Restaurants with long rows of tables lose waiting staff to walking. A chain that runs its own machines, and pays for their repairs, wants a human-shaped waiter robot with two trays. Staff load it in the kitchen and choose a table. It drives there, speaks, waits until the dish is taken and returns. Seated guests must reach the dishes easily.

It works indoors on tiles that may be wet, among chairs and children. It must notice obstacles, and staff must be able to stop it by hand at once. Spills must be easy to clear. Local technicians with hand tools do the repairs, so worn and broken items should come off singly. It should be a middle-priced product.

The maker has a general metalworking and plastics shop, and regular suppliers for castings, mouldings, extrusions, composites, rubber, electronics and surface treatment.

| Need | Target or limit |
|---|---|
| Volume | 200 a year |
| Payload | 5 kg: 3 kg on the upper tray, 2 kg on the lower |
| Size | at most 700 wide, 900 long, 1,650 mm high |
| Mass, empty | at most 65 kg |
| Tray height | between 600 and 1,050 mm above the floor |
| Flat tray area | upper 380 x 280 mm, lower 380 x 170 mm, at least |
| Dishes on the lower tray | up to 130 mm high |
| Reach of trays ahead of the base | at least 200 mm |
| Speed | at least 0.6 m/s |
| Turning | on the spot, within a 1.3 m circle |
| Floor | ramps of 1:12, door strips 5 mm high |
| Leaning guest | 150 N down on any tray edge must not tip it |
| Stop by hand | within 0.5 m |
| Running time | 8 hours a charge, on a 24 V system |
| Guidance already in the floors | magnetic tape 30 mm wide, 13.56 MHz tags |

# The design

**What the loads come to**

I allow 62 kg empty, so 67 kg or 657 N loaded. A 1:12 ramp pulls back with 657 × 0.083 = 55 N.

The trays must reach well ahead of the base, so the leaning guest is the hard case. About the shoulder line:

- Dishes: 30 N × 0.376 m + 20 N × 0.456 m = 20 N·m.
- Guest: 150 N × 0.574 m = 86 N·m.
- The trays' own weight, estimated at 4.6 kg: about 17 N·m.

The frame therefore sees about 123 N·m. If the guest leans on a corner, one arm takes nearly all of his push and half the rest, about 104 N·m.

**Layout, and what it beat**

| Choice | Taken | Alternative | Why the alternative loses |
|---|---|---|---|
| Load path | Steel skeleton, thin covers | Load-bearing body shell | 123 N·m enters at the shoulder openings, and a cracked shell stops the robot |
| Tray carrier | Both arms, 494 mm apart | One bracket through the chest | A corner push twists it with 150 N × 0.24 m = 36 N·m; the arms take that as a pair of 73 N forces |
| Drive wheels | Sprung, between four castors | Fixed to the chassis | A 5 mm strip under the front castors lifts the axle line 5 × 223/367 = 3 mm, and the wheels lose the floor |
| Base plate | 10 mm steel, about 18 kg | 4 mm steel | 11 kg less at the bottom costs about 80 N of tipping force |

**Keeping it upright**

The battery stands on the plate behind the spine. Two fixed 50 mm wheels ride 4 mm above the floor in the nose, 286 mm ahead of the spine. I estimate the loaded centre of mass 57 mm ahead of the spine and 376 mm up. After a nod of 3° onto the nose wheels, a push on the middle of the upper tray's front edge tips the robot at 657 × 209/327 = 420 N. At a corner I estimate 290 N.

Without ballast, about 117 N on the upper tray's front edge would already make the robot nod, enough to spill soup on a guest. A 6 kg steel block, screwed under the plate 150 mm behind the spine, makes that 117 + 59 × 359/355 = 177 N, or 177 × 355/395 = 159 N at the outside of a 30 mm contact edge on the lower tray, which reaches 10 mm further; this is to be tested.

**Driving and gripping**

Each 125 mm wheel has a 24 V planetary gear motor: 110 rpm, 2.7 N·m rated, 4.5 N·m at the current limit. That gives 0.72 m/s and 2 × 2.7/0.0625 = 86 N of rated push, against 55 N on the ramp.

A wheel on the gearbox's 8 mm shaft would put its load, and every knock from a door strip, on the gearbox's own bearings. So a jaw coupling (5 N·m) drives a separate 15 mm axle in two 6002 bearings. The dished hub puts the wheel's middle only 3.5 mm outside the outer bearing's.

Each drive trails on a milled arm, 110 mm from pivot to axle, with 6 mm of travel up and 10.5 mm down. The spring gives 10.6 N/mm × 19.5 mm = 207 N at 60 mm, so 113 N at the tyre; the drive's own weight makes it about 129 N. Braking unloads the tyre: at a wet friction of 0.3 it keeps 129/(1 + 0.3 × 62.5/110) = 110 N. Two tyres then hold 66 N against the ramp's 55 N.

**Spine, shoulders and arms**

The spine is 40 × 40 × 2 tube. At its cable holes the section modulus is about 2,000 mm³, so 123 N·m gives 62 MPa in S235.

Each arm core is one bent 20 × 20 × 2 tube with a modulus of about 690 mm³: 104 N·m gives 151 MPa. Two dowels 37 mm apart carry the moment at the shoulder, 2,810 N each. On a 2 mm wall that is 234 MPa of bearing pressure, right at the yield of S235, so the cores are S355. Bars welded to the cores pass through clearance holes in the covers to 3 mm sheet supports under the trays.

**Trays for dishes and spills**

The upper tray has a loose liner that lifts out for washing; its screws are sunk beneath. The lower tray folds up into a riser, and the pan under the upper tray hides supports and sensors. The riser limits the lower deck to about 195 mm of depth: bowls fit, large dinner plates don't.

**Making 200 a year**

| Pieces | Material | Process | What it asks of the shape |
|---|---|---|---|
| Body, head and arm covers, trays | ABS, 2 to 3 mm | Vacuum forming, routed edges | Front and back halves, 3° draft on the body |
| Tray liner | PP, 1.5 mm | Vacuum forming | Flared wall |
| Visor | Smoked acrylic | Vacuum forming | Plain curve |
| Ears, caps, sensor cover, arm strips | ABS | Injection moulding | Small moulds, even walls |
| Shoulder trims, sensor wedges | PA12 | Powder printing | No tool for each hand |
| Spine, beam, crossbars | S235 tube | Sawn, welded, powder coated | Straight cuts |
| Arm cores | S355 tube | Bent, drilled | One bend each |
| Base plate, brackets, supports | S235 sheet and plate | Laser, some bent | Flat blanks |
| Sensor and head brackets, board panel | Aluminium 5052 | Laser, some bent | Non-magnetic near the tape |
| Swing arms; housings and hubs | Aluminium 6061 | Milled; turned | Bores for gearbox and housing cut in one setting |
| Axles | Steel C45 | Turned, ground | Bearing and wheel seats |
| Shoulder hubs, tray bars | S235 bar | Turned | Round bodies |
| Pivot blocks, ballast | S235 flat bar | Sawn, drilled, reamed | Plain blocks |
| Wheel springs | Spring steel | Coiled | Closed ends |

Injection moulds for the large covers would be spread over only 200 sets a year.

**Seeing, stopping and power**

Two tape sensors and a tag reader hang under the plate. An ultrasonic ranger looks ahead near the floor, two infrared sensors look ahead from under the upper tray, and four ultrasonic sensors watch flanks and rear. The stop button on the back parts the motors from their supply and brakes them through resistors, while the logic stays alive.

The battery holds 24 V × 25 Ah = 600 Wh. At an average of 65 W that lasts 9.2 hours, where 20 Ah would last 7.4.

**Leads that can be parted**

Motor leads loop under the plate to follow the swing arms, then rise through a grommet to the drive board on the spine. Leads to screen, buttons and head climb inside the spine. Tray leads run through the shoulder beam and arm covers, with connectors at both ends.

**Building and repairing it**

1. Weld, drill and coat the frame; bolt castors, ballast, frame and sprung drives to the plate.
2. Fit the boards and drive the bare chassis with a test battery and test buttons.
3. Fit the front covers, one arm, the lower tray with the supports and pan, and the other arm.
4. Fit the back covers, upper tray, head and battery.

Four screws free the skirt's back. The torso's back has four more, but the skirt's back and the head must come off first, because its foot stands inside the skirt and its neck reaches up into the head. The front covers come off last, after one arm and the trays as well. Each drive unbolts from the plate as a unit. The battery sits behind a door with six screws. Arm covers are bonded shut, so a broken one costs a whole arm, and single repair is missed there. Both halves must be screwed to the core instead, with heads in sight. The outer wall tapers and stands about 5 to 35 mm off the core, so the screws' seats and spacers have to be worked out.

**Check against the brief**

| Target | Verdict |
|---|---|
| 200 a year | Processes chosen for 200/50 = 4 a week; the shop's hours for each robot have to be worked out |
| Payload 5 kg | Met in the spine (62 of 235 MPa) and the arms (151 of 355 MPa), with a guest leaning as well; tray bars and supports to be tested |
| Size | Met: 598 × 810 × 1,494 mm. The contact edges make it 810 + 2 × 30 = 870 mm long |
| Mass | To be weighed: 62 kg as drawn. With about 2 kg for brakes, contact edges and sensors it comes to 64 kg, so 2 kg more of ballast would break the limit |
| Tray height | Met: lower deck 683, upper rim 940 mm |
| Tray area | Met: about 427 × 323 and 428 × 195 mm |
| Lower dishes | Met: about 150 mm clear at the tightest place |
| Reach | Met: about 230 mm for the upper tray, 240 mm for the lower |
| Speed | Met: 0.72 m/s |
| Turning | Met: about 1.11 m circle, or 1.17 m with the contact edges |
| Ramp | Met on the slope: 86 N of push and 66 N of wet grip against 55 N; its foot is to be tested |
| 5 mm strip | Dry, to be tested: from rest the front castors take about 110 N of the motors' 144 N peak, and the drive wheels nearly all of it. Likely missed from rest on wet tiles, where the drive wheels need a friction of 0.43 and have about 0.3. There the controller backs it off 100 mm for a run: 67 × 0.3²/2 = 3.0 J at 0.3 m/s beats 258 N × 5 mm = 1.3 J |
| Leaning guest | To be tested: estimate 290 N at a corner |
| Stop in 0.5 m | Not shown on level floors: 67 × 0.72²/(2 × 66) = 0.26 m needs a steady force at the wet grip, but the resistors' force fades with speed, which can double it to 0.53 m. The spring-applied brakes called for below must take over, and be tested. Missed on a ramp, where it creeps on |
| 8 hours, 24 V | To be tested: estimate 9.2 hours when new. 13% of lost capacity uses up the margin. The motor brakes will draw current whenever it drives, and 600/8 − 65 = 10 W is left for them and for ageing together, so a larger pack or its date of replacement has to be worked out. At 219 mm high the pack still fits below the boards |
| Tape and tags | Sensors fitted; to be tested on the floor, above all the rear tape sensor: the steel ballast begins 8 mm behind it and may bend the tape's field |
| Noticing obstacles | Sensors fitted on all sides; to be tested among chair legs and children, and a blind spot needs a further sensor |
| Clearing spills | Upper tray: the liner lifts out. Lower tray: wiped in place, to be tried by staff |
| Middle price | Not costed; pieces, bought units and hours have to be added up before release |

I can't accept these weak spots as they stand:

- About 130 N sideways at the shoulder tips it, and 657 × 209/1,083 = 127 N from behind. From the front it takes least: about 608 × 104/1,083 = 58 N when it has just backed up empty, with its rear castors swung forward, and has leaned back the 4° that lift its sprung drive wheels. The ballast gains nothing there; a stumbling guest's push is to be measured, and if it tips the robot from any side, the wheels there must move out.
- There is no holding brake, so it parks on level floors only, and a safe halt on ramps is missed. Spring-applied motor brakes with a hand release must hold it there too. Their room between the motors, where the leads loop, and a release within reach have to be worked out. The controller takes it down ramps at 0.2 m/s, so that with the brakes it stops, even at 65 kg plus dishes, in 70 × 0.2²/(2 × (66 − 57)) = 0.16 m. That needs a wet friction of at least 0.27, to be measured on the chain's ramps; with less, stiffer wheel springs have to be worked out.
- There is no contact bumper, so safe running among children is missed. Soft contact edges 30 mm deep, round the trays, which arrive first, and on the skirt's front and back, must cut the motors. Their fixing round the corners and their leads through the arms have to be worked out. The controller slows it to 0.2 m/s when the sensors notice people near, so that with the edges it stops in 70 × 0.2²/(2 × 66) = 0.02 m. The blow to a child whom they notice too late, or on a wet ramp, is to be measured.
- The dish sensor notices only the middle of the upper tray, and is untried with real dishes, so waiting until the dish is taken is missed everywhere else. More sensors must cover both decks, spaced by trials.

The brakes, contact edges, further dish sensors and screwed arm covers called for here and above aren't in the model that follows yet, and I won't release the robot without them all.

design.py (build123d, millimetres) builds the pieces and their assembly, and ends with product, the parts list, where each made piece names the folder of its shop programs. Its other words: bodies: what moves as one, the first standing still; joins: how the copies of a body hold; joints: a tree, each at 0 in the pose drawn; holds_by: the pair that keeps a setting, or hand, or load; stops: copies that meet at the end of a range; rolls: how it runs on the floor; springs: their two ends; cables: drawn only; order: each copy with the way it comes from, and how far; show: about six seconds of the product at work; along: threaded on before the wire is fixed; carries: the load of its use; yearly: how many are made in a year; spec: the ratings, loads, sizes and flows of such a product; drives: what moves each axis; tools: tool points with their payload; tolerances: datums, sizes and fits that matter, by piece. Part 1 of 4:

FILE: design.py
"""Waiter robot with two trays. The spine stands at x = y = 0, the robot faces -y, and its own left is +x."""

import math
from bisect import bisect
from functools import cache
from itertools import accumulate
from typing import NamedTuple

from build123d import *


class Form(NamedTuple):
    """A sculpted body. Rows: z, half width, depth to the front, depth to the back, fullness in front and behind (2 is an ellipse), swell of the wheel arch."""

    rows: tuple
    step: float  # between the sections of its loft
    points: int  # round half a section
    limb: bool = False  # closed at both ends and bent at the elbow


RIGHT, LEFT = FRONT, BACK = SIDES = (-1, 1)
UP, DOWN = (Align.CENTER, Align.CENTER, Align.MIN), (Align.CENTER, Align.CENTER, Align.MAX)
PITCH = {3: 0.5, 4: 0.7, 5: 0.8, 6: 1, 8: 1.25, 10: 1.5, 12: 1.75}  # ISO 261, coarse
CLEAR = {3: 3.4, 4: 4.5, 5: 5.5, 6: 6.6, 8: 9}  # ISO 273, medium
RELIEF = {10: 3, 12: 4}  # ISO 7379, between shoulder and thread
LEAD_IN = 0.5
EDGE_BREAK = 0.3  # on cut edges that a hand meets; it is milled and left undrawn
CLINCH_HOLE = 5.4  # for a self-clinching nut M4
M4_TAP, M5_TAP, M6_TAP, M8_TAP = (4, 10), (5, 14), (6, 13), (8, 18)  # blind threads: size and depth
DOWEL_D, DOWEL_L, DOWEL_SUNK, DOWEL_PILOT = 6, 16, 11, (5.8, 13)  # ISO 2338 m6; the last is drilled before the reamer
DOWEL_TIGHT, DOWEL_EASY = DOWEL_D - 0.01, DOWEL_D + 0.1  # the holes that hold it and that slip over it

# Vacuum-formed shells
WALL, LIGHT_WALL, OVERLAY = 3, 2.5, 2
DRAFT = 3
SEAM, GLUED_SEAM = 0.25, 0.09  # each half stops so far short of its parting plane
BOND = 0.15  # glue line
FULL, STAND_OFF = 0.1, 0.15  # the smaller shells are formed fuller than their wall, and what bears on their show side stands off
MOULD_WALL, MOULD_ROUND, WELL_CORNER = 2.2, 0.6, 0.4

# Skirt
SKIRT = Form((
    (-30, 274, 308, 220, 3, 3.4, 4),
    (25, 287, 324, 230, 3.1, 3.4, 7),
    (120, 292, 331, 233, 3.5, 3.4, 7),
    (215, 285, 319, 231, 4.3, 3.5, 5),
    (300, 275, 288, 225, 5.1, 3.6, 1),
    (385, 269, 250, 216, 5.4, 3.6, 0),
    (520, 260, 205, 200, 5.2, 3.6, 0),
    (620, 246, 184, 185, 4.6, 3.4, 0),
    (720, 218, 168, 165, 4, 3.2, 0),
    (780, 180, 146, 140, 3.3, 2.9, 0),
    (812, 137, 114, 108, 2.8, 2.6, 0),
    (828, 96, 80, 76, 2.6, 2.5, 0),
    (838, 54, 45, 43, 2.4, 2.4, 0)), step=36, points=24)
HEM, WAIST = 25, 812
ARCH_LENGTH = 150  # half length of the wheel arches
APRON_EDGE = ((265, HEM - 10), (269, 75), (258, 140), (238, 220), (214, 375), (205, 515), (200, 590), (198, 635))  # x, z
APRON_TOP, APRON_HEEL = 625, -179  # z, and the y at which its corners are sawn flat
APRON_WINDOW, APRON_WINDOW_Z, WINDOW_R = (340, 510), 320, 30  # in the skirt behind the apron
COVER_SIZE, COVER_Z, COVER_R = (182, 55), 120, 5
COVER_DEPTH, COVER_FLANGE, COVER_PLAY = 7, 9, 0.6
RANGER_PITCH, RANGER_CAN = 26, (16, 12)
RANGER_BOARD, RANGER_SCREWS = (64, 22, 1.6), 54
DOOR_SIZE, DOOR_Z, DOOR_LAP, DOOR_PITCH = (298, 518), 338, 18, 210  # its opening passes the battery's strap
DOOR_SCREWS = [(side * (DOOR_SIZE[0] - DOOR_LAP) / 2, DOOR_Z + k * DOOR_PITCH) for side in SIDES for k in (-1, 0, 1)]
VENT, VENT_GRID, VENT_Z = (80, 6), (104, 14, 2, 5), 670
RIVET_NUT_HOLE, RIVET_NUT_HEAD = 6, 1
DOOR_GAP = RIVET_NUT_HEAD + 0.1  # the door lies on the nuts' heads
SOCKET_X, SOCKET_Z, SOCKET_HOLE, SOCKET_DEPTH = 180, 150, 16.5, 12  # GX16 charging socket
SONAR_X, SONAR_Z = (273, SOCKET_X), 300  # ultrasonic sensors in each flank and beside the door
SONAR_HEAD_SEATS, SONAR_NUT_SEATS = (0.3, 0.05), (0.15, 0.5)  # the shell's curve holds each so far off
SONAR_D, SONAR_HEAD, SONAR_L, SONAR_HOLE, SONAR_LEADS = 18, 22, 30, 18.5, 8  # the last: between the bus's way in and its way on
HEM_X, HEM_Z, HEM_LEAN = (85, 215), 47, 8.5  # brackets from the front's hem to the base plate
HEM_T, HEM_WIDTH, HEM_LEG, HEM_TUCK, HEM_FOOT = 3, 32, 38, 2, 36
HEM_SCREWS, HEM_HOLE_Y, HEM_SLOT = 14, 23, 10
HEM_TAPE, HEM_GAP = (25, 30, 3), 2.8  # foam tape, drawn free, beds each bracket in the shell's curve

# Torso
TORSO = Form((
    (760, 116, 100, 95, 2.8, 2.6, 0),
    (812, 127, 105, 99, 2.8, 2.6, 0),
    (860, 141, 111, 103, 2.8, 2.7, 0),
    (925, 166, 127, 108, 2.8, 2.8, 0),
    (990, 196, 149, 114, 2.8, 3, 0),
    (1048, 215, 151, 117, 2.8, 3, 0),
    (1115, 223, 135, 116, 2.8, 3, 0),
    (1170, 219, 108, 104, 2.8, 3, 0),
    (1205, 205, 82, 84, 2.7, 2.8, 0),
    (1224, 174, 61, 63, 2.5, 2.5, 0),
    (1235, 122, 40, 42, 2.3, 2.3, 0),
    (1241, 50, 17, 18, 2.2, 2.2, 0)), step=23, points=20)
TORSO_FOOT = 800
NECKLINE = ((126, 1240), (122, 1218), (96, 1180), (58, 1140), (24, 1119), (0, 1115))  # x, z
NAPE = ((126, 1240), (118, 1222), (70, 1205), (0, 1200))
COLLAR = Form((
    *TORSO.rows[4:9],
    (1223.5, 174, 61, 63, 2.5, 2.5, 0),
    (1228, 128, 56, 57, 2.3, 2.3, 0),
    (1232, 84, 53, 53, 2.1, 2.1, 0),
    (1240, 58, 52, 52, 2, 2, 0),
    (1262, 52, 52, 52, 2, 2, 0),
    (1330, 52, 52, 52, 2, 2, 0)), step=14, points=20)
COLLAR_LAP, COLLAR_BOND, NECK_TOP = 14, 0.2, 1285
SHOULDER_Z, DRUM_D = 1083, 64
FLANK_D, FLANK_TIP = (80, 16), (-2, 970)  # teardrop under the drum, and the y and z of its tip
PLINTH_Y, PLINTH_Z, PLINTH_KNEE, PLINTH_HALF, PLINTH_ROUND, PLINTH_DRAFT = 124, (945, 1150), 1012, (72, 124), 7, 12
SCREEN_Z, SCREEN_BEZEL, SCREEN_CASE, SCREEN_SCREWS = 1078, (214, 124, 5), (170, 104, 20), (196, 76)  # 7 inch
BUTTON_X, BUTTON_Z = 32, 982
STOP_HOLE, STOP_DEPTH = 22.5, 47  # IEC 60947-5-1
POWER_HOLE, POWER_DEPTH = 19.5, 37  # 19 mm push button
UNIT_PANEL = 2  # the panel for which the nuts of bought buttons and sockets are drawn

# Head: an egg whose point leans forward as the chin
HEAD_Y, HEAD_Z, HEAD_TILT = -16, 1373, 17
EGG = ((0, 123), (61.5, 106.5), (106.5, 61.5), (123, 0), (118, -36), (104, -72), (79, -107), (45, -132), (0, -142))  # radius, height
EGG_SHIFT = 8  # each half is parted so far from the egg's axis, for draft
TEMPLE, TEMPLE_DRAFT = 112, 3  # flat under each ear
NECK_HOLE = 106
VISOR_BROW = ((96, 1424), (55, 1410), (0, 1402))  # x, z
VISOR_CHEEK = ((96, 1424), (104, 1411), (106, 1380), (103, 1345), (92, 1310), (59, 1269), (0, 1252))
VISOR_BACK, VISOR_Z = -56, (1246, 1436)
EAR_D, EAR_RISE, EAR_FLAT = 100, 22, 46
EAR_GAP, EAR_SCREWS, BOSS_D, BOSS_WELL, BOSS_FLOOR = 0.4, 60, 12, 8.6, 3
GRILLE_SLOT, GRILLE_PITCH = 2.2, 4.6
SPEAKER_D, SPEAKER_OPEN, SPEAKER_H = 40, 34.8, 5.5
SPEAKER_LEAD, SPEAKER_JOINT = (12, 26), (16, -2)  # y and z in the skull of the lead's hole and of its connector
HEAD_SHEET, HEAD_STRIP, HEAD_BASE, HEAD_KNEE, HEAD_TEE = 2, 52, 40, 25, (76, 24)  # head bracket
FACE_TAB, FACE_Y, FACE_BOARD, FACE_HOLES = 44, -78, (124, 40), (30, 30)

# Arms: z runs down the limb; the front of the form is the inner side, its back the outer
ARM_X, UPPER_LEAN, FOREARM_FALL = 247, 30, 8
ELBOW_START, ELBOW_R, ELBOW_BEND = 200, 60, 90 - UPPER_LEAN - FOREARM_FALL
CORE, CORE_RUN = 20, (-32, 460)
ARM_INSIDE = CORE / 2 + BOND + LIGHT_WALL  # the flat inner side is bonded to the core
ARM = Form((
    (-108, 6, 3, 3, 2.2, 2.2, 0),
    (-107, 12, 6, 7, 2.3, 2.2, 0),
    (-101, 23, 10, 14, 2.6, 2.2, 0),
    (-85, 37, 12.4, 24, 3, 2.2, 0),
    (-50, 53, ARM_INSIDE, 38, 3.6, 2.3, 0),
    (0, 60, ARM_INSIDE, 47, 4, 2.4, 0),
    (70, 54, ARM_INSIDE, 46, 4, 2.4, 0),
    (140, 42, ARM_INSIDE, 37, 4, 2.4, 0),
    (195, 34, ARM_INSIDE, 29, 4, 2.5, 0),
    (240, 35, ARM_INSIDE, 28, 4, 2.5, 0),
    (296, 36, ARM_INSIDE, 27, 4, 2.5, 0),
    (376, 31, ARM_INSIDE, 21, 4, 2.6, 0),
    (441, 27, ARM_INSIDE, 17, 4, 3, 0),
    (486, 29, 17, 15, 3, 2.6, 0),
    (520, 27, 18, 14, 2.6, 2.4, 0),
    (537, 20, 13, 11, 2.3, 2.2, 0),
    (543, 12, 7, 6.5, 2.2, 2.2, 0),
    (544, 6, 3, 3, 2.2, 2.2, 0)), step=16, points=12, limb=True)
STRIP_T, STRIP_LAP, STRIP_BOND = 2, 14, 0.3  # backing strips behind the arm's seam, which lap so far on each half
UPPER_STRIP, FOREARM_STRIP = (-70, 198), (257, 525)  # their ends, down the limb
SHOULDER_SCREWS, SHOULDER_DOWELS, SHOULDER_ACCESS = 20, 37, 11
BAR_RUN, BAR_D, BAR_PIN, BAR_PLAY, BAR_HOLE = (327, 443), 16, 10, 0.1, 22
ARM_LEAD = (18, 302)  # across and down the limb
LEAD_HOLE, CONNECTOR = 10, (18, 10, 7)  # the hole passes a JST PH plug of three pins, 7.8 x 4.5
HOLDER_TAPE = 0.18  # under a connector on a formed shell
CAP_D, CAP_RISE, CAP_FLAT, CAP_SPACER = 49, 11, 22, 30

# Trays
RIM_WIDTH, RIM_ROUND, TRAY_DRAFT, TRAY_DEPTH, TRAY_CORNER, WELL_ROUND = 20, 6, 5, 12, 24, 3
UPPER_TRAY_HALF, UPPER_TRAY_Y, UPPER_TRAY_Z = 240, (-564, -188), (915, 940)
LOWER_TRAY_HALF, LOWER_TRAY_FRONT, LOWER_TRAY_Z = 243, -574, (672, 695)
RISER_FOOT, RISER_LEAN, RISER_FOLD, RISER_RIM, WELL_DRAFT = -338, 26, 20, 26, 1.5
RISER_TOP = 824
RISER_WINDOW, RISER_WINDOW_Z, RISER_WINDOW_R = (308, 72), 762, 18
PAN_HALF, PAN_FRONT, PAN_ROUND = (214, 193), (-540, -495), 10  # at the tray's edge and at the bottom
PAN_BOTTOM = (850, 828)  # in front and behind
PAN_TOP, PAN_REAR = 923, -258
EYE_X, EYE_Z, EYE_D, EYE_HEAD, EYE_L = 120, 879, 12, 16, 32  # infrared sensors in the pan
EYE_DIP, EYE_HOLE, WEDGE_D, WEDGE_T = 10, EYE_D + 0.5, 18, 5.5  # they look so many degrees down, each between two wedge rings
LINER_T, LINER_PLAY, LINER_NOTCH = 1.5, 1, (40, 4)  # the white liner of the upper tray, and its finger notch
CHANNEL_W, CHANNEL_DEPTH, CHANNEL_DRAFT, CHANNEL_ROUND = 28, 3, 30, 5  # they sink the screws' heads under the liner
STUD_HEAD, STUD_L = (20, 1.2), 10  # bonded under the lower tray
TRAY_JOINTS = (-240, 892, 14)  # connectors on the supports: y, z and pitch
TRAY_LOOP = 15  # the leads pass so far round the supports' rear edges
DISH_SENSOR = (55, 35, 15)
SUPPORT_X, SUPPORT_T, SUPPORT_FLANGE, SUPPORT_SCREW_X = 183, 3, 30, 163
SUPPORT_TOP, SUPPORT_TOE, SUPPORT_COLUMN, SUPPORT_HEEL = (-480, -195), (-540, -345), 48, 640
UPPER_SCREWS_Y, LOWER_SCREWS_Y, PAN_SCREWS_Y = (-460, -240), (-520, -375), (-440, -380)

# Chassis
BASE_Z, BASE_T, BASE_ROUND = 100, 10, 10
BASE_EDGE = ((110, -317), (195, -280), (247, -207), (247, -135), (215, -135), (215, 5), (270, 5), (265, 105), (237, 167), (190, 202), (120, 220))  # x, y: it fills the skirt, and is notched for the wheels
BASE_WINDOW, BASE_WINDOW_Y = (130, 80), -205
AXLE_Y, WHEEL_D, WHEEL_W, TRACK = -65, 125, 36, 500  # under the centre of mass, and as far apart as the skirt allows
AXLE_Z, BASE_TOP = WHEEL_D / 2, BASE_Z + BASE_T
MOTOR_D, MOTOR_GEAR, MOTOR_CAN, MOTOR_ENCODER = 42, 50, 67, 14
MOTOR_SHAFT, MOTOR_BOSS, MOTOR_PCD = (8, 22), (25, 2.5), 32  # the face of a 42 mm planetary gearbox
COUPLING_D, COUPLING_HUB, COUPLING_JAW, SPIDER_HOLE = 25, 10, 10, 8.5
HOUSING_X, HOUSING_D, HOUSING_L, HOUSING_FLANGE, HOUSING_NECK, HOUSING_SCREWS = TRACK / 2 - 31, 42, 36, (64, 6), 28, (45, 26)
BEARING_BORE, BEARING_D, BEARING_W, BEARING_RACE = 15, 32, 9, 20.4  # 6002
HOUSING_BORE, JOURNAL_D = BEARING_D, BEARING_BORE + 0.005  # H7 and k5: only the rings that turn are tight, and the pair floats between shoulder and circlip
BEARING_X, SPACER_L, SPACER_D, SPACER_BORE = HOUSING_X + 8, 6, 20, 15.5
CLIP_GROOVE, CLIP_SLOT, CLIP_T = 33.7, 1.3, 1.2  # DIN 472, 32 x 1.2
CLIP_X = BEARING_X + 2 * BEARING_W + SPACER_L
STUB_D, STUB_L, FLAT, FLAT_L, COLLAR_D, COLLAR_L, SLIP = 10, COUPLING_HUB - 0.5, 1, 8, 18, 3, 0.01
JOURNAL_L = CLIP_X - BEARING_X + 1
HUB_D, HUB_RIM, HUB_BOSS, HUB_SEAT = 105, 5, 32, 16
HUB_X, SEAT_X = (TRACK - WHEEL_W) / 2, CLIP_X + SPACER_L
KEY_W, KEY_L, KEY_SINK, KEY_RISE, KEY_BAND = 5, 12, 3, 2.3, 0.015  # DIN 6885 A; the last is the keyways' plus and minus, IT9
CASTOR_SPOTS = [(side * x, y) for x, y in ((120, -239), (175, 128)) for side in SIDES]  # astride the guide tape, as far out as they can swivel in the skirt
CASTOR_PLATE, CASTOR_HOLES, CASTOR_D, CASTOR_TRAIL = (77, 67, 2.5), (61.5, 51.5), 75, 30
TIP_SPOTS, TIP_LIFT = [(side * 31, -286) for side in SIDES], 4  # anti-tip castors in the nose, and how far they ride above the floor
TIP_PLATE, TIP_HOLES, TIP_SLOT, TIP_H, TIP_WHEEL, TIP_HUB = (60, 2), 43, (13.4, 6.4), 69, (50, 18), 22
TIP_POST = (7, 12, BASE_Z - TIP_H - TIP_LIFT)  # bore, outside, length
TAPE_REACH, TAPE_Z, TAPE_SENSOR, TAPE_SCREWS = (90, 125), 30, (160, 17, 36), 60  # the first: ahead of the axle and behind it
TAPE_BRACKET, TAPE_SLOT = (2, 90, 28, 66), 14  # sheet, width, foot, drop
READER_Y, READER, READER_EAR, READER_GLAND, READER_SCREWS, READER_POST = AXLE_Y - 46, (80, 40, 16), 6, 6, 96, 50
GROMMET_HOLE, GROMMET_WALL = 25, 3
BASE_LEADS = [(-85, AXLE_Y + y) for y in (-35, 55)]  # grommets ahead of the motors and behind them

PIVOT_D, PIVOT_L, PIVOT_THREAD, PIVOT_PLAY = 16, 40, (12, 18), 0.2  # ISO 7379
PIVOT_BORE, PIVOT_BUSH = PIVOT_D + 0.06, (18, 12, 24, 1)  # seat, length, flange, its thickness
PIVOT_BLOCK, PIVOT_SCREWS, PIVOT_DOWELS = (25, 60, 55), 20, 46
SWING_L, SWING_HEAD, SWING_NECK, SWING_BOSS, SWING_BLEND = 110, (62, 46, 18), 14, 28, 8  # the head: length, height, corner
SWING_T = PIVOT_L - 2 * PIVOT_BUSH[3] - PIVOT_PLAY
BELL_D, BELL_FLOOR, BELL_ACCESS, MOTOR_SEAT = 40, 3, 6, MOTOR_BOSS[0] + 0.03  # bored in one setting, so that gearbox and axle are in line
HOUSING_SPIGOT = (BELL_D - 0.02, 2.5)
MOTOR_X, SWING_X, PIVOT_X, PIVOT_Y = HOUSING_X - SWING_T, HOUSING_X - SWING_T / 2, HOUSING_X + PIVOT_BUSH[3], AXLE_Y - SWING_L
ROD_REACH, ROD_D, ROD_L, ROD_THREAD, ROD_HOLE = 60, 12, 60, (10, 16), 14.5  # the spring's bolt, ISO 7379, so far behind the pivot
ROD_WASHER, BUFFER, STOP_BUMPER = (13, 24, 2.5), (ROD_D - 0.5, 24, 6), (20, 8)  # the buffer grips its bolt
ROD_Y, SPRING_Z, BUFFER_Z = PIVOT_Y + ROD_REACH, AXLE_Z + SWING_NECK / 2, BASE_Z - ROD_L + ROD_WASHER[2]
WHEEL_SPRING = {"wire": 2.5, "outer": 20, "active_coils": 7, "free_length": 50, "fitted_length": BASE_Z - SPRING_Z}

# Welded frame
TUBE, CROSSBAR, TUBE_WALL, TUBE_CORNER = 40, 20, 2, 4
FOOT, FOOT_Y, FOOT_T, FOOT_BOLTS, FOOT_DRAIN, GUSSET = 112, -20, 6, 84, 12, (28, 60, 4)
SPINE_Z, SPINE_LEADS = BASE_TOP + FOOT_T, (608, 1000)
BEAM_HALF, BEAM_LEAD, BEAM_JOINT = 195, 160, 90  # x of its end, its grommets and its connectors
SHOULDER_HUB, HUB_SPIGOT, HUB_LEAD, HUB_LEAD_D = 48, 6, 10, 12
HUB_SPIGOT_D = TUBE - 2 * TUBE_WALL - 0.4
NECK_PLATE_Z, NECK_PLATE, NECK_SCREWS, NECK_LEAD, NECK_LEAD_Y = 1290, (76, 5), 56, 20, -6
SEAMS = ((SKIRT, 235, 0.3), (SKIRT, 645, 0.1), (TORSO, 895, 0.3), (TORSO, 1177, 0.55))  # shell, height and glue line of each pair of brackets; a driver reaches the last over the arms
SEAM_T, SEAM_TOE, SEAM_DROP, SEAM_FOOT_HOLE, SEAM_SCREW_Y = 2, 4, 34, 22, 9
SEAM_BRACKET, SHOULDER_BRACKET, SHOULDER_TIP = (24, 24, DRAFT), (16, 18, 4.5), 8  # width, front leg, angle of the rear leg
CROSSBAR_END = 10

# Battery and boards
BATTERY, BATTERY_Y, PAD_T, PAD_SQUEEZE = (220, 120, 219), 135, 6, 2
BALLAST, BALLAST_Y, BALLAST_SCREWS = (196, 130, 30), 150, (150, 80)  # under the base plate, as wide as the rear castors' swivelling allows
STRAP_T, STRAP_W, STRAP_FOOT, STRAP_SCREWS = 2, 80, 17, (244, 56)
STOP_ANGLE, STOP_SCREWS = (2, 180, 22, 28), 150  # sheet, width, foot, height
PANEL, PANEL_Z, PANEL_SCREWS = (170, 250, 2), 460, 224
CLIP_SCREWS, CLIP_DROP, LOOM_D, CHARGE_CLIP_D = 140, 114, 16, 8  # P-clips at the panel's foot
LEAD_D, MOTOR_LEAD_D = 4, 7
BAND_W, BAND_T, BAND_REACH, BAND_LEGS = 10, 1.2, 8, 2.6  # of a P-clip; its screw lies so far past the cable
DRIVE_BOARD, DRIVE_HOLES, CONTROL_BOARD, CONTROL_HOLES, BOARD_RISE = (140, 100), (130, 90), (120, 80), (110, 70), (-47, 57)  # the last: over the panel's middle
BOARD_T, BOARD_CORNER, BOARD_HOLE, STANDOFF, PLUG_H = 1.6, 3, 3.2, (4.2, 10), 7
DRIVE_PLUGS = {"battery": (-51, -20), "charger": (-62, 18), "right motor": (45, -43), "left motor": (5, -43), "stop": (-53, 42), "power": (-38, 42), "link": (0.5, 41)}
CONTROL_PLUGS = {"link": (10.5, -29.5), "ranger": (40, -32), "front tape": (53, -17), "rear tape": (53, 0), "tag reader": (53, 17), "screen": (38, 32), "head": (14, 32),
                 "right eye": (-10, 32), "left eye": (-25, 32), "dish": (-40, 32), "right sonars": (45, 11), "left sonars": (37.5, 11)}
FACE_PLUGS = {"head": (0, -4), "right speaker": (-26, 10), "left speaker": (26, 10)}


# ---------------------------------------------------------------- sculpted bodies


def tan(degrees):
    return math.tan(math.radians(degrees))


@cache
def stations(form):
    """Distance of each row along the form, and the slopes of curves through the rows that never overshoot."""
    rows = form.rows
    steps = [math.hypot(b[0] - a[0], max(abs(v - u) for u, v in zip(a[1:4], b[1:4]))) for a, b in zip(rows, rows[1:])]
    rates = [[(v - u) / h for u, v in zip(a, b)] for a, b, h in zip(rows, rows[1:], steps)]
    slopes = [rates[0], *([2 * p * q / (p + q) if p * q > 0 else 0 for p, q in zip(a, b)] for a, b in zip(rates, rates[1:])), rates[-1]]
    return [0, *accumulate(steps)], slopes


@cache
def row_at(form, s):
    """The row at distance s along the form."""
    marks, slopes = stations(form)
    k = min(max(bisect(marks, s) - 1, 0), len(marks) - 2)
    h = marks[k + 1] - marks[k]
    t = (s - marks[k]) / h
    return [(1 + 2 * t) * (1 - t) ** 2 * a + t * (1 - t) ** 2 * h * p + t * t * (3 - 2 * t) * b + t * t * (t - 1) * h * q
            for a, b, p, q in zip(form.rows[k], form.rows[k + 1], slopes[k], slopes[k + 1])]


def skin_point(form, s, angle, side):
    """The point at distance s along the form and at an angle round its front or back. The flanks lean in from the seam by the draft."""
    z, half, front, back, n_front, n_back, arch = row_at(form, s)
    before, after = row_at(form, max(s - 8, 0)), row_at(form, min(s + 8, stations(form)[0][-1]))
    flare = math.atan2(before[1] - after[1], after[0] - before[0])
    deep, n = (front, n_front) if side == FRONT else (back, n_back)
    across, ahead = math.cos(angle), math.sin(angle)
    r = (abs(across) ** n + abs(ahead) ** n) ** (-1 / n)
    y = deep * r * ahead
    half += arch * math.exp(-(y / ARCH_LENGTH) ** 4) - y * tan(DRAFT) * math.cos(flare)
    return half * r * across, side * y, z - y * tan(DRAFT) * math.sin(flare) * across ** 2


def skin_frame(form, s, angle, side, depth):
    """The point that lies a depth under the skin, and the skin's outward normal."""
    p = skin_point(form, s, angle, side)
    u, v = ([b - a for a, b in zip(p, skin_point(form, *near, side))] for near in ((s, angle + 1e-5), (s + 1e-3, angle)))
    n = [u[i - 2] * v[i - 1] - u[i - 1] * v[i - 2] for i in range(3)]
    n = [side * c / math.hypot(*n) for c in n]
    return [a - depth * c for a, c in zip(p, n)], n


def solve(miss, low, high):
    """The place between low and high where a rising function passes 0."""
    for _ in range(24):
        middle = (low + high) / 2
        low, high = (middle, high) if miss(middle) < 0 else (low, middle)
    return middle


def at_height(form, z, angle, side, depth):
    s = solve(lambda s: skin_frame(form, s, angle, side, depth)[0][2] - z, 0, stations(form)[0][-1])
    return skin_frame(form, s, angle, side, depth)


@cache
def on_skin(form, side, x, z, depth=0):
    """A place on the skin, or a depth under it; its z points outward and its x lies level."""
    angle = solve(lambda a: x - at_height(form, z, a, side, depth)[0][0], 0, math.pi)
    point, normal = at_height(form, z, angle, side, depth)
    return Plane(point, x_dir=Vector(0, 0, 1).cross(Vector(normal)), z_dir=normal).location


def along_arm(run):
    """Where the section lies that is so far down the limb."""
    turn = min(max(run - ELBOW_START, 0) / ELBOW_R, math.radians(ELBOW_BEND))
    return Pos(-ELBOW_R, 0, ELBOW_START) * Rot(0, -math.degrees(turn), 0) * Pos(ELBOW_R, 0, run - ELBOW_START - turn * ELBOW_R)


def levels(form, span):
    """Distances along the form at which its sections lie: all of it, or between two heights. They crowd at a limb's tips."""
    length = stations(form)[0][-1]
    first, last = (solve(lambda s: row_at(form, s)[0] - z, 0, length) for z in span) if span else (0, length)
    count = max(round((last - first) / form.step), 4)
    return [first + (last - first) * (k / count - form.limb * 0.12 * math.sin(math.tau * k / count)) for k in range(count + 1)]


def contour(form, s, side, depth, edge, z=None):
    """Half a section, from +x to -x. Both ends lie at y = edge; with z it is pressed flat at that height."""
    half = [skin_frame(form, s, math.pi * k / form.points, side, depth)[0] for k in range(form.points // 2 + 1)]
    x, _, height = skin_frame(form, s, 0, BACK, depth)[0]
    half = [(p[0], p[1], p[2] if z is None else z) for p in ((x, edge, height), *half[1:])]
    return Edge.make_spline([*half, *((-x, y, z) for x, y, z in half[-2::-1])], parameters=list(range(form.points + 1)))


def lofted(form, span, depth, outline):
    """A loft through outline(s, z) at each level; its end sections are flat."""
    marks, wires = levels(form, span), []
    for s in marks:
        z = skin_frame(form, s, math.pi / 4, BACK, depth)[0][2]
        wire = Wire(outline(s, z if s in (marks[0], marks[-1]) else None))
        wires.append(wire.moved(along_arm(z) * Pos(0, 0, -z)) if form.limb else wire)
    return Solid.make_loft(wires)


def body(form, depth=0, span=None):
    """The whole form, a depth under its skin (over it, if negative)."""
    return lofted(form, span, depth, lambda s, z: [contour(form, s, side, depth, 0, z) for side in SIDES])


def half_body(form, side, depth=0, span=None, reach=0):
    """The solid front or back of the form. With reach it runs on so far past the parting, as the room in a shell and as its forming tool."""
    def outline(s, z):
        curve = contour(form, s, side, depth, 0 if reach else side * GLUED_SEAM, z)
        feet = [curve @ end + Vector(way * reach * tan(2 * DRAFT), -side * reach, 0) for end, way in ((1, -1), (0, 1))]
        corners = [curve @ 1, *feet[:2 * bool(reach)], curve @ 0]
        edges = [curve, *(Edge.make_line(a, b) for a, b in zip(corners, corners[1:]))]
        return [edge.rotate(Axis((0, 0, z), (1, 0, 0)), -side * math.copysign(DRAFT, z)) for edge in edges] if form.limb and z else edges  # a limb's tips have draft
    return lofted(form, span, depth, outline)


def shell(form, side, depths, span=None):
    """The wall between two depths under the front or back of the form."""
    def outline(s, z):
        outer, inner = (contour(form, s, side, depth, side * SEAM, z) for depth in depths)
        return [outer, Edge.make_line(outer @ 1, inner @ 1), inner, Edge.make_line(inner @ 0, outer @ 0)]
    return lofted(form, span, sum(depths) / 2, outline)


# ---------------------------------------------------------------- common features


def block(x=(-999, 999), y=(-999, 999), z=(-999, 1999)):
    """A box between pairs of coordinates."""
    return Solid.make_box(*(abs(b - a) for a, b in (x, y, z)), Plane((min(x), min(y), min(z))))


def prism(outline, side):
    """An outline in x and z, drawn out from the parting plane through the front or the back."""
    return Solid.extrude(Plane.XZ.offset(side * 5) * outline, (0, side * 500, 0))


def rounded(size, centre, radius):
    with BuildSketch(mode=Mode.PRIVATE) as outline:
        with Locations(centre):
            RectangleRounded(*size, radius)
    return outline.face()


def mirrored(points):
    """A half outline that ends on x = 0, carried on to the other side."""
    return [*points, *((-x, z) for x, z in points[-2::-1])]


def grid(wide, long, x=0, y=0):
    """The four corners of a hole pattern."""
    return [(x + u * wide / 2, y + v * long / 2) for u in SIDES for v in SIDES]


def circle_of(pcd):
    """Four places on a bolt circle."""
    return grid(*[pcd / math.sqrt(2)] * 2)


def other_hand(shape):
    with BuildPart() as part:
        add(mirror(shape, about=Plane.YZ, mode=Mode.PRIVATE))
    return part.part


def turned(outline):
    """A body of revolution about z, from its corners (radius, z)."""
    with BuildPart() as part:
        with BuildSketch(Plane.XZ):
            Polygon(*outline, align=None)
        revolve(axis=Axis.Z)
    return part.part


def bent_strip(centre_line, t):
    """The section of a sheet that follows a centre line, bent with an inside radius of one thickness."""
    points = [Vector(p) for p in centre_line]
    ways = [(b - a).normalized() for a, b in zip(points, points[1:])]
    lefts = [Vector(-w.Y, w.X) for w in ways]
    mitres = [lefts[0], *((a + b) / (1 + a.dot(b)) for a, b in zip(lefts, lefts[1:])), lefts[-1]]
    turns = [math.copysign(1, a.cross(b).Z) for a, b in zip(ways, ways[1:])]
    faces = {side: [p + m * (side * t / 2) for p, m in zip(points, mitres)] for side in SIDES}
    with BuildSketch(mode=Mode.PRIVATE) as section:
        with BuildLine():
            for side, corners in faces.items():
                FilletPolyline(*corners, radius=[t * (1.5 - side * turn / 2) for turn in turns])
            for end in (0, -1):
                Line(faces[-1][end], faces[1][end])
        make_face()
    return section.face()


def flange(edge, length, height, t):
    """A flange bent up from a sheet. The plane edge lies on the sheet's underside where the bend begins, with x along the bend and y pointing off the sheet."""
    with BuildPart() as part:
        with BuildSketch(Plane.YZ):
            add(bent_strip([(-t, t / 2), (1.5 * t, t / 2), (1.5 * t, height)], t))
        extrude(amount=length / 2, both=True)
        fillet(part.edges().filter_by(Axis.Y).group_by(Axis.Z)[-1], 2 * t)
    return part.part.moved(edge.location)


def square_tube(size):
    with BuildSketch(mode=Mode.PRIVATE) as section:
        RectangleRounded(size, size, TUBE_CORNER)
        offset(amount=-TUBE_WALL, mode=Mode.SUBTRACT)
    return section.face()


def drill(d, depth):
    """A hole from the present places down."""
    Cylinder(d / 2, depth, align=DOWN, mode=Mode.SUBTRACT)


def tap(d, depth):
    """A blind tapped hole, drilled three pitches deeper."""
    drill(d, depth)
    drill(round(d - PITCH[d] + 0.01, 1), depth + 3 * PITCH[d])


def ream_for_dowel():
    """A blind reamed hole, drilled a little deeper."""
    drill(DOWEL_TIGHT, DOWEL_PILOT[1] - 0.5)
    drill(*DOWEL_PILOT)


def pierce(d):
    """A hole through a shell at the present places."""
    Cylinder(d / 2, 4 * WALL, mode=Mode.SUBTRACT)


# ---------------------------------------------------------------- places

FLIP = Rot(180, 0, 0)
DRIVES = [Plane((0, AXLE_Y, AXLE_Z), x_dir=(0, side, 0), z_dir=(side, 0, 0)).location for side in SIDES]  # z outward, y up
SHAFTS = [at * Rot(0, 0, -90) for at in DRIVES]  # x down: the set screws are reached from below
SWINGS = [Plane((side * MOTOR_X, AXLE_Y, AXLE_Z), x_dir=(0, -1, 0), z_dir=(side, 0, 0)).location for side in SIDES]  # z outward, x to the pivot
AXLE_END = SEAT_X + HUB_SEAT - LEAD_IN - BEARING_X
COUPLING_END = BEARING_X - COLLAR_L  # it butts on the axle's collar, and both shafts end inside their hubs
COUPLING_X = COUPLING_END - 2 * COUPLING_HUB - COUPLING_JAW
SET_SCREWS = ((MOTOR_SHAFT[0], COUPLING_X + COUPLING_HUB / 2), (STUB_D, COUPLING_END - COUPLING_HUB / 2))  # shaft and place
KEY_AT = Pos(BEARING_BORE / 2 - KEY_SINK, 0, SEAT_X + HUB_SEAT / 2 - BEARING_X) * Rot(0, 90, 0)  # on the axle
MOTOR_PLUG = Pos(0.2 * MOTOR_D, 0, -MOTOR_GEAR - MOTOR_CAN - MOTOR_ENCODER - 4.5)
CASTOR_AXLE = Pos(-CASTOR_TRAIL, 0, CASTOR_D / 2 - BASE_Z) * Rot(90, 0, 0)
CASTORS = [Pos(x, y, BASE_Z) * Rot(0, 0, -90) for x, y in CASTOR_SPOTS]
CASTOR_BOLTS = [bolt for spot in CASTOR_SPOTS for bolt in grid(*CASTOR_HOLES[::-1], *spot)]
TIP_AXLE = Pos(0, 0, TIP_WHEEL[0] / 2 - TIP_H) * Rot(90, 0, 0)
TIP_CASTORS = [Pos(x, y, TIP_H + TIP_LIFT) * Rot(0, 0, -90) for x, y in TIP_SPOTS]
TIP_BOLTS = [Pos(x, y, TIP_H + TIP_LIFT) for spot in TIP_SPOTS for x, y in grid(TIP_HOLES, TIP_HOLES, *spot)]
PIVOTS = [Plane((side * PIVOT_X, PIVOT_Y, AXLE_Z), x_dir=(0, side, 0), z_dir=(side, 0, 0)).location for side in SIDES]  # on the blocks' inner faces
PIVOT_FEET, PIVOT_PINS = ([Pos(side * apart / 2, BASE_Z - AXLE_Z, PIVOT_BLOCK[0] / 2) * Rot(-90, 0, 0) for side in SIDES] for apart in (PIVOT_SCREWS, PIVOT_DOWELS))  # in the block
BLOCK_BOLTS, BLOCK_DOWELS = (grid(2 * PIVOT_X + PIVOT_BLOCK[0], apart, y=PIVOT_Y) for apart in (PIVOT_SCREWS, PIVOT_DOWELS))
RODS = [(side * SWING_X, ROD_Y) for side in SIDES]
ROD_EYE = Pos(SWING_L - ROD_REACH, SWING_NECK / 2, SWING_T / 2) * Rot(-90, 0, 0)  # in the arm
BELL_PORTS = [Pos(0, side * SWING_HEAD[1] / 2, SET_SCREWS[0][1] - MOTOR_X) * Rot(-90 * side, 0, 0) for side in SIDES]
SPINE_BOLTS = grid(FOOT_BOLTS, FOOT_BOLTS, y=FOOT_Y)
TAPES = [Pos(0, AXLE_Y + way * reach, BASE_Z) * Rot(0, 0, 90 - 90 * way) for way, reach in zip(SIDES, TAPE_REACH)]  # y away from the axle
TAPE_HOLE_Y, TAPE_HOLE_Z = -0.65 * TAPE_BRACKET[2], TAPE_Z + TAPE_SENSOR[2] / 2 - BASE_Z
TAPE_BOLTS = [at * Pos(side * TAPE_SCREWS / 2, TAPE_HOLE_Y, 0) for at in TAPES for side in SIDES]
TAPE_GLAND = Pos(TAPE_SENSOR[0] / 2 - 15, TAPE_SENSOR[1] / 2, TAPE_SENSOR[2] / 2 + 8)
READER_BOLTS = [(side * READER_SCREWS / 2, READER_Y) for side in SIDES]
STOPS = [Pos(0, BATTERY_Y + way * (BATTERY[1] / 2 + 0.5), BASE_TOP) * Rot(0, 0, 90 - 90 * way) for way in SIDES]  # y away from the battery
STOP_HOLE_Y = STOP_ANGLE[2] - 8
BATTERY_AT = Pos(0, BATTERY_Y, BASE_TOP)
STRAP_BOLTS = grid(*STRAP_SCREWS, y=BATTERY_Y)
BALLAST_BOLTS = grid(*BALLAST_SCREWS, y=BALLAST_Y)
BATTERY_SOCKET = Pos(70, BATTERY[1] / 2 - 10, BATTERY[2] + 2)
STOP_BOLTS = [at * Pos(side * STOP_SCREWS / 2, STOP_HOLE_Y, 0) for at in STOPS for side in SIDES]
PANEL_AT = Plane((0, TUBE / 2 + RIVET_NUT_HEAD, PANEL_Z), x_dir=(-1, 0, 0), z_dir=(0, 1, 0)).location  # y up, z to the back
PANEL_NUTS = [PANEL_AT * Pos(0, way * PANEL_SCREWS / 2, -RIVET_NUT_HEAD) for way in SIDES]
CLIP_BOLTS = [PANEL_AT * Pos(side * CLIP_SCREWS / 2, -CLIP_DROP, PANEL[2]) * Rot(0, 0, 90 + 90 * side) for side in (1, -1)]  # x toward the panel's middle
LOOM_CLIP, CHARGE_CLIP = (at * Pos(-d / 2 - BAND_REACH, 0, 0) for at, d in zip(CLIP_BOLTS, (LOOM_D, CHARGE_CLIP_D)))
BOARDS = [PANEL_AT * Pos(0, rise, STANDOFF[1]) for rise in BOARD_RISE]  # drive board, control board
PANEL_POSTS = [spot for holes, rise in zip((DRIVE_HOLES, CONTROL_HOLES), BOARD_RISE) for spot in grid(*holes, y=rise)]
COVER_AT = on_skin(SKIRT, FRONT, 0, COVER_Z, -BOND - OVERLAY)
RANGER_PLUG = Pos(0, 0, -RANGER_CAN[1] - RANGER_BOARD[2] - 7)
SOCKET_AT = on_skin(SKIRT, BACK, SOCKET_X, SOCKET_Z)
SONARS = [on_skin(SKIRT, BACK, side * x, SONAR_Z) for side in SIDES for x in SONAR_X]
DOOR_NUTS = [on_skin(SKIRT, BACK, x, z) for x, z in DOOR_SCREWS]
DOOR_SEAT = Pos(0, 0, DOOR_GAP + OVERLAY + STAND_OFF)
PLINTH_AT = Plane((0, PLINTH_Y, 0), x_dir=(-1, 0, 0), z_dir=(0, 1, 0)).location
SCREEN_AT = PLINTH_AT * Pos(0, SCREEN_Z, RIVET_NUT_HEAD)
STOP_AT, POWER_AT = (PLINTH_AT * Pos(side * BUTTON_X, BUTTON_Z, 0) for side in (1, -1))
SHOULDERS = [Plane((0, 0, SHOULDER_Z), x_dir=(0, -tan(UPPER_LEAN), -1), z_dir=(side, 0, 0)).location for side in SIDES]  # z outward, x down the arm
HUB_L = ARM_X - CORE / 2 - BEAM_HALF
ARMS = [Plane((side * ARM_X, 0, SHOULDER_Z), x_dir=(0, side, -side * tan(UPPER_LEAN)), z_dir=(0, -tan(UPPER_LEAN), -1)).location for side in SIDES]  # y outward
FOREARMS = [at * turn * along_arm(CORE_RUN[1]) * Pos(0, 0, -CORE_RUN[1]) * turn for at, turn in zip(ARMS, (Rot(0, 0, 180), Rot()))]  # z is the run down the limb
BARS = [(ARMS[1] * along_arm(run)).position for run in BAR_RUN]
BAR_ENDS = [Plane((side * SUPPORT_X, bar.Y, bar.Z), z_dir=(side, 0, 0)).location for side in SIDES for bar in BARS]
HEAD_AT = Pos(0, HEAD_Y, HEAD_Z) * Rot(-HEAD_TILT, 0, 0)
NECK_Z = NECK_PLATE_Z + NECK_PLATE[1]
EARS = [Plane((side * (TEMPLE + EAR_GAP), HEAD_Y, HEAD_Z), x_dir=(0, side, 0), z_dir=(side, 0, 0)).location for side in SIDES]
EAR_SEAT = -round(EAR_GAP + EAR_SCREWS / 2 * tan(TEMPLE_DRAFT) * math.cos(math.radians(HEAD_TILT)) - FULL - STAND_OFF, 2)  # where an ear's bosses meet the shells
EAR_BOLTS = [at * Pos(side * EAR_SCREWS / 2, 0, EAR_SEAT) for at in EARS for side in SIDES]
LEG_X = round(TEMPLE - LIGHT_WALL - (HEAD_TEE[0] / 2 + 2) * tan(TEMPLE_DRAFT), 1) - 0.1
FACE_AT = Plane((0, FACE_Y + HEAD_SHEET, HEAD_Z), x_dir=(1, 0, 0), z_dir=(0, -1, 0)).location  # on the back of the bracket's tab
FACE_BOARD_AT = FACE_AT * Pos(0, 0, STANDOFF[1])
UPPER_FLOOR, LOWER_FLOOR = UPPER_TRAY_Z[1] - TRAY_DEPTH, LOWER_TRAY_Z[1] - TRAY_DEPTH
UPPER_SEAT, LOWER_SEAT = UPPER_FLOOR - CHANNEL_DEPTH - WALL, LOWER_FLOOR - WALL - BOND - STUD_HEAD[1]  # the tops of the supports' flanges
UPPER_BOLTS, STUDS = ([Pos(side * SUPPORT_SCREW_X, y, z) for side in SIDES for y in ys] for ys, z in ((UPPER_SCREWS_Y, UPPER_SEAT + WALL), (LOWER_SCREWS_Y, LOWER_SEAT)))
PAN_FACE = Plane((0, PAN_FRONT[1], PAN_BOTTOM[0]), x_dir=(1, 0, 0), z_dir=(0, PAN_BOTTOM[0] - UPPER_TRAY_Z[0], PAN_FRONT[0] - PAN_FRONT[1]))
PAN_FLOOR = Plane((0, PAN_FRONT[1], PAN_BOTTOM[0]), x_dir=(-1, 0, 0), z_dir=(0, PAN_BOTTOM[1] - PAN_BOTTOM[0], PAN_FRONT[1] - PAN_REAR))
PAN_SIDES = [Plane((side * PAN_HALF[1], 0, PAN_BOTTOM[0]), z_dir=(side * (UPPER_TRAY_Z[0] - PAN_BOTTOM[0]), 0, PAN_HALF[1] - PAN_HALF[0])) for side in SIDES]
PAN_BOLTS = [PAN_FLOOR.location * Pos(-side * SUPPORT_SCREW_X, y - PAN_FRONT[1], 0) for side in SIDES for y in PAN_SCREWS_Y]
WEDGE_ANGLE = PAN_FACE.z_dir.get_angle(Vector(0, -1, 0)) - EYE_DIP
EYE_HOLES = [PAN_FACE.location * Pos(side * EYE_X, (EYE_Z - PAN_BOTTOM[0]) / PAN_FACE.y_dir.Z, 0) * Rot(-WEDGE_ANGLE, 0, 0) for side in SIDES]
EYES = [at * Pos(0, 0, WEDGE_T + 2 * FULL) for at in EYE_HOLES]
EYE_NUTS = [at * Pos(0, 0, -WEDGE_T - WALL / math.cos(math.radians(WEDGE_ANGLE))) * FLIP for at in EYE_HOLES]
LINER_AT = Pos(0, sum(UPPER_TRAY_Y) / 2, UPPER_FLOOR)
TRAY_LEADS = ((RIGHT, 1), (LEFT, 1), (LEFT, -1))  # the arm and the upper or lower lane of the leads to the right eye, the left eye and the dish sensor
BEAM_GROMMETS = [Pos(side * BEAM_LEAD, TUBE / 2, 0) * Rot(-90, 0, 0) for side in SIDES]  # in the beam
SHOULDER_CONNECTORS = [Plane((side * BEAM_JOINT, TUBE / 2, SHOULDER_Z + level * TUBE / 5), x_dir=(side, 0, 0), z_dir=(0, 1, 0)).location for side, level in TRAY_LEADS]  # x away from the board
TRAY_CONNECTORS = [Plane((side * (SUPPORT_X - SUPPORT_T), TRAY_JOINTS[0], TRAY_JOINTS[1] + level * TRAY_JOINTS[2] / 2), x_dir=(0, -1, 0), z_dir=(-side, 0, 0)).location for side, level in TRAY_LEADS]
EAR_CONNECTORS = [HEAD_AT * Plane((side * (TEMPLE + HOLDER_TAPE - SPEAKER_JOINT[0] * tan(TEMPLE_DRAFT)), *SPEAKER_JOINT), x_dir=(0, 0, -1), z_dir=(side, tan(TEMPLE_DRAFT), 0)).location for side in SIDES]
DISH_AT = Pos(0, sum(UPPER_TRAY_Y) / 2, UPPER_FLOOR - WALL - BOND)
SEAM_LEG, SHOULDER_LEG = (Rot(0, sizes[2], 0) * Pos(SEAM_SCREW_Y, 0, 0) for sizes in (SEAM_BRACKET, SHOULDER_BRACKET))  # the screw hole in a bracket's rear leg
SEAM_FOOT = Pos(TUBE / 2, 0, -SEAM_FOOT_HOLE) * Rot(0, 90, 0)  # and that in its foot


def seam_place(form, z, bond, side):
    """Where a bracket lies inside a shell's seam: x to the back, z outward."""
    (x, _, z), (out, _, up) = at_height(form, z, 0, BACK, WALL + bond)
    return Plane((side * x, 0, z), x_dir=(0, 1, 0), z_dir=(side * out, 0, up)).location


def hem_place(x):
    """Where a bracket lies inside the front's hem: y inward, z up."""
    skin = Plane(on_skin(SKIRT, FRONT, x, HEM_Z, WALL + HEM_GAP))
    return Plane(skin.origin, x_dir=skin.x_dir).location


HEM_PLACES = [hem_place(side * x) for x in HEM_X for side in SIDES]
HEM_BOLTS = [at * Pos(side * HEM_SCREWS / 2, HEM_HOLE_Y, BASE_Z - HEM_T - HEM_Z) * FLIP for at in HEM_PLACES for side in SIDES]
SEAM_PLACES = [[seam_place(*seam, side) for side in SIDES] for seam in SEAMS]
SEAM_LEGS = [SEAM_LEG] * 3 + [SHOULDER_LEG]
SEAM_BOLTS = [[at * leg * Pos(0, 0, bond + WALL) for at in pair] for pair, leg, (_, _, bond) in zip(SEAM_PLACES, SEAM_LEGS, SEAMS)]
CROSSBARS = [(pair[1] * SEAM_FOOT).position for pair in SEAM_PLACES]  # the screw at the left end of each
BRACKET_NUTS = [at * hole * Pos(0, 0, -SEAM_T) * FLIP for pair, leg in zip(SEAM_PLACES, SEAM_LEGS) for at in pair for hole in (leg, SEAM_FOOT)]
TRAY_NUTS = [at * Pos(0, 0, -WALL - SUPPORT_T) * FLIP for k in (0, 2) for bolts in (UPPER_BOLTS, PAN_BOLTS) for at in bolts[k:k + 2]]
HEAD_NUTS = [at * Pos(side * EAR_SCREWS / 2, 0, LEG_X - HEAD_SHEET - TEMPLE - EAR_GAP) * FLIP for at in EARS for side in SIDES]


# ---------------------------------------------------------------- skirt

APRON_SPAN, DOOR_SPAN = (SKIRT.rows[0][0], APRON_TOP + 60), (DOOR_Z - DOOR_SIZE[1] / 2 - 60, DOOR_Z + DOOR_SIZE[1] / 2 + 60)
APRON_OPENING = rounded(APRON_WINDOW, (0, APRON_WINDOW_Z), WINDOW_R)
COVER_OPENING = rounded([v + 2 * COVER_PLAY for v in COVER_SIZE], (0, COVER_Z), COVER_R + COVER_PLAY)
DOOR_OPENING = rounded([v - 2 * DOOR_LAP for v in DOOR_SIZE], (0, DOOR_Z), DOOR_LAP / 2)
DOOR_OUTLINE = rounded(DOOR_SIZE, (0, DOOR_Z), WINDOW_R)
VENTS = [at.position + Vector(0, VENT_Z) for at in GridLocations(*VENT_GRID)]


def make_skirt_front():
    with BuildPart() as skirt:
        add(shell(SKIRT, FRONT, (0, WALL)))
        add(block(z=(HEM, WAIST)), mode=Mode.INTERSECT)
        add(prism(APRON_OPENING, FRONT), mode=Mode.SUBTRACT)
    return skirt.part

def make_skirt_back():
    with BuildPart() as skirt:
        add(shell(SKIRT, BACK, (0, WALL)))
        add(block(z=(HEM, WAIST)), mode=Mode.INTERSECT)
        add(prism(DOOR_OPENING, BACK), mode=Mode.SUBTRACT)
        with BuildSketch(Plane.XZ):
            with Locations(VENTS):
                SlotOverall(*VENT)
        extrude(amount=-400, mode=Mode.SUBTRACT)
        with Locations(*SEAM_BOLTS[0], *SEAM_BOLTS[1]):
            pierce(CLEAR[4])
        with Locations(*DOOR_NUTS):
            pierce(RIVET_NUT_HOLE)
        with Locations(SOCKET_AT):
            pierce(SOCKET_HOLE)
        with Locations(*SONARS):
            pierce(SONAR_HOLE)
    return skirt.part


def apron_outline():
    with BuildSketch(mode=Mode.PRIVATE) as outline:
        with BuildLine():
            Spline(APRON_EDGE)
            for x, z in (APRON_EDGE[0], APRON_EDGE[-1]):
                Line((0, z), (x, z))
            mirror(about=Plane.YZ)
        make_face()
    return outline.face()


def make_apron():
    """The red front panel, bonded over the skirt."""
    with BuildPart() as apron:
        add(shell(SKIRT, FRONT, (-BOND - OVERLAY, -BOND), APRON_SPAN))
        add(prism(apron_outline(), FRONT), mode=Mode.INTERSECT)
        add(block(y=(-999, APRON_HEEL), z=(HEM, APRON_TOP)), mode=Mode.INTERSECT)
        add(prism(COVER_OPENING, FRONT), mode=Mode.SUBTRACT)
    return apron.part


def sensor_cover_block():
    """The sensor cover before it is hollowed: its face lies on z = 0, and its flange follows the inside of the apron."""
    with BuildPart() as cover:
        with BuildSketch(Plane.XY.offset(-COVER_DEPTH)):
            RectangleRounded(*(v + 2 * COVER_FLANGE for v in COVER_SIZE), COVER_R + COVER_FLANGE)
        extrude(amount=COVER_DEPTH, taper=DRAFT)
        add(half_body(SKIRT, FRONT, 0, (COVER_Z - 80, COVER_Z + 80)).moved(COVER_AT.inverse()), mode=Mode.INTERSECT)
        with BuildSketch(Plane.XY.offset(-COVER_DEPTH)):
            RectangleRounded(*COVER_SIZE, COVER_R)
        extrude(amount=COVER_DEPTH, taper=1)
        fillet(cover.edges().group_by(Axis.Z)[-1], 1)
    return cover.part


def make_sensor_cover():
    bosses = [(side * RANGER_SCREWS / 2, 0, -RANGER_CAN[1]) for side in SIDES]
    with BuildPart() as cover:
        add(sensor_cover_block())
        with BuildSketch(Plane.XY.offset(-COVER_DEPTH)):
            RectangleRounded(*(v - 2 * MOULD_WALL for v in COVER_SIZE), COVER_R - MOULD_WALL)
        extrude(amount=COVER_DEPTH - MOULD_WALL, taper=1, mode=Mode.SUBTRACT)
        with Locations(*bosses):
            Cone(2.8, 3, RANGER_CAN[1] - MOULD_WALL, align=UP)  # for 2.9 mm screws
        fillet(cover.faces().filter_by(Plane.XY).sort_by(Axis.Z)[-2].edges(), MOULD_ROUND)
        with Locations(*bosses):
            Cone(1.2, 1.1, RANGER_CAN[1] - MOULD_WALL, align=UP, mode=Mode.SUBTRACT)
        with GridLocations(RANGER_PITCH, 0, 2, 1):
            drill(RANGER_CAN[0] + 0.5, MOULD_WALL)
    return cover.part


def make_battery_door():
    with BuildPart() as door:
        add(shell(SKIRT, BACK, (-DOOR_GAP - OVERLAY, -DOOR_GAP), DOOR_SPAN))
        add(prism(DOOR_OUTLINE, BACK), mode=Mode.INTERSECT)
        with Locations(*(at * DOOR_SEAT for at in DOOR_NUTS)):
            pierce(CLEAR[4] + 0.5)
    return door.part


# ---------------------------------------------------------------- torso

COLLAR_DEPTHS = (WALL + COLLAR_BOND, WALL + COLLAR_BOND + OVERLAY)
FLANK_SPAN = (FLANK_TIP[1] - 90, SHOULDER_Z + 110)
SCREEN_OPENING = rounded([v + 1 for v in SCREEN_CASE[:2]], (0, SCREEN_Z), 5)
SCREEN_NUTS = [SCREEN_AT * Pos(x, y, -RIVET_NUT_HEAD) for x, y in grid(*SCREEN_SCREWS)]


def neck_outline(line):
    with BuildSketch(mode=Mode.PRIVATE) as outline:
        with BuildLine():
            Spline(mirrored(line))
            Polyline(line[0], (line[0][0], NECK_TOP), (-line[0][0], NECK_TOP), (-line[0][0], line[0][1]))
        make_face()
    return outline.face()


def torso_half(side, line):
    with BuildPart() as torso:
        add(shell(TORSO, side, (0, WALL)))
        add(block(z=(TORSO_FOOT, NECK_TOP)), mode=Mode.INTERSECT)
        add(prism(neck_outline(line), side), mode=Mode.SUBTRACT)
        with Locations(SHOULDERS[0]):
            Cylinder(SHOULDER_HUB / 2 + 1, 2 * ARM_X, mode=Mode.SUBTRACT)
    return torso.part


def make_torso_front():
    with BuildPart() as torso:
        add(torso_half(FRONT, NECKLINE))
    return torso.part


def plinth(inset):
    """The flat pad on the back that takes the screen and the buttons."""
    (low, high), (narrow, wide), depth = PLINTH_Z, PLINTH_HALF, 45
    with BuildPart() as pad:
        with BuildSketch(Plane(PLINTH_AT).offset(-inset)) as outline:
            Polygon(*mirrored([(narrow, low), (wide, PLINTH_KNEE), (wide, high), (0, high)]), align=None)
            fillet([v for v in outline.vertices() if v.X], 24)
            if inset:
                offset(amount=inset * (tan(PLINTH_DRAFT) - math.hypot(1, tan(PLINTH_DRAFT))))
        extrude(amount=-depth - inset, taper=-PLINTH_DRAFT)
        fillet(pad.edges().group_by(Axis.Y)[-1], PLINTH_ROUND - inset)
    return pad.part


def make_torso_back():
    with BuildPart() as wall:
        add(plinth(0))
        add(half_body(TORSO, BACK, WALL / 2, (PLINTH_Z[0] - 60, PLINTH_Z[1] + 45)), mode=Mode.SUBTRACT)
    with BuildPart() as torso:
        add(torso_half(BACK, NAPE))
        add(wall.part)
        add(plinth(WALL), mode=Mode.SUBTRACT)
        add(prism(SCREEN_OPENING, BACK), mode=Mode.SUBTRACT)
        with Locations(*SEAM_BOLTS[2], *SEAM_BOLTS[3]):
            pierce(CLEAR[4])
        with Locations(*SCREEN_NUTS):
            pierce(RIVET_NUT_HOLE)
        with Locations(STOP_AT):
            pierce(STOP_HOLE)
        with Locations(POWER_AT):
            pierce(POWER_HOLE)
    return torso.part


def collar_span(line):
    return line[-1][1] - COLLAR_LAP - 40, NECK_TOP + 30


def collar_half(side, line):
    """Half of the black collar with its neck, bonded under the torso's neckline."""
    half = line[0][0] + COLLAR_LAP
    with BuildPart() as collar:
        add(shell(COLLAR, side, COLLAR_DEPTHS, collar_span(line)))
        add(block(x=(-half, half), z=(line[-1][1] - COLLAR_LAP, NECK_TOP)), mode=Mode.INTERSECT)
    return collar.part


def make_collar_front():
    return collar_half(FRONT, NECKLINE)


def make_collar_back():
    return collar_half(BACK, NAPE)


def flank_outline():
    """The teardrop, in y and z."""
    (y, z), (big, small) = FLANK_TIP, FLANK_D
    way, slant = math.atan2(z - SHOULDER_Z, y), math.acos((big - small) / 2 / math.hypot(y, z - SHOULDER_Z))
    top, tip = Vector(0, SHOULDER_Z), Vector(y, z)
    on = lambda centre, d, angle: centre + Vector(math.cos(angle), math.sin(angle)) * (d / 2)
    with BuildSketch(mode=Mode.PRIVATE) as outline:
        with BuildLine():
            head = ThreePointArc(*(on(top, big, way + a) for a in (slant, math.pi, -slant)))
            tail = ThreePointArc(*(on(tip, small, way + a) for a in (-slant, 0, slant)))
            Line(head @ 1, tail @ 0)
            Line(tail @ 1, head @ 0)
        make_face()
    return outline.face()
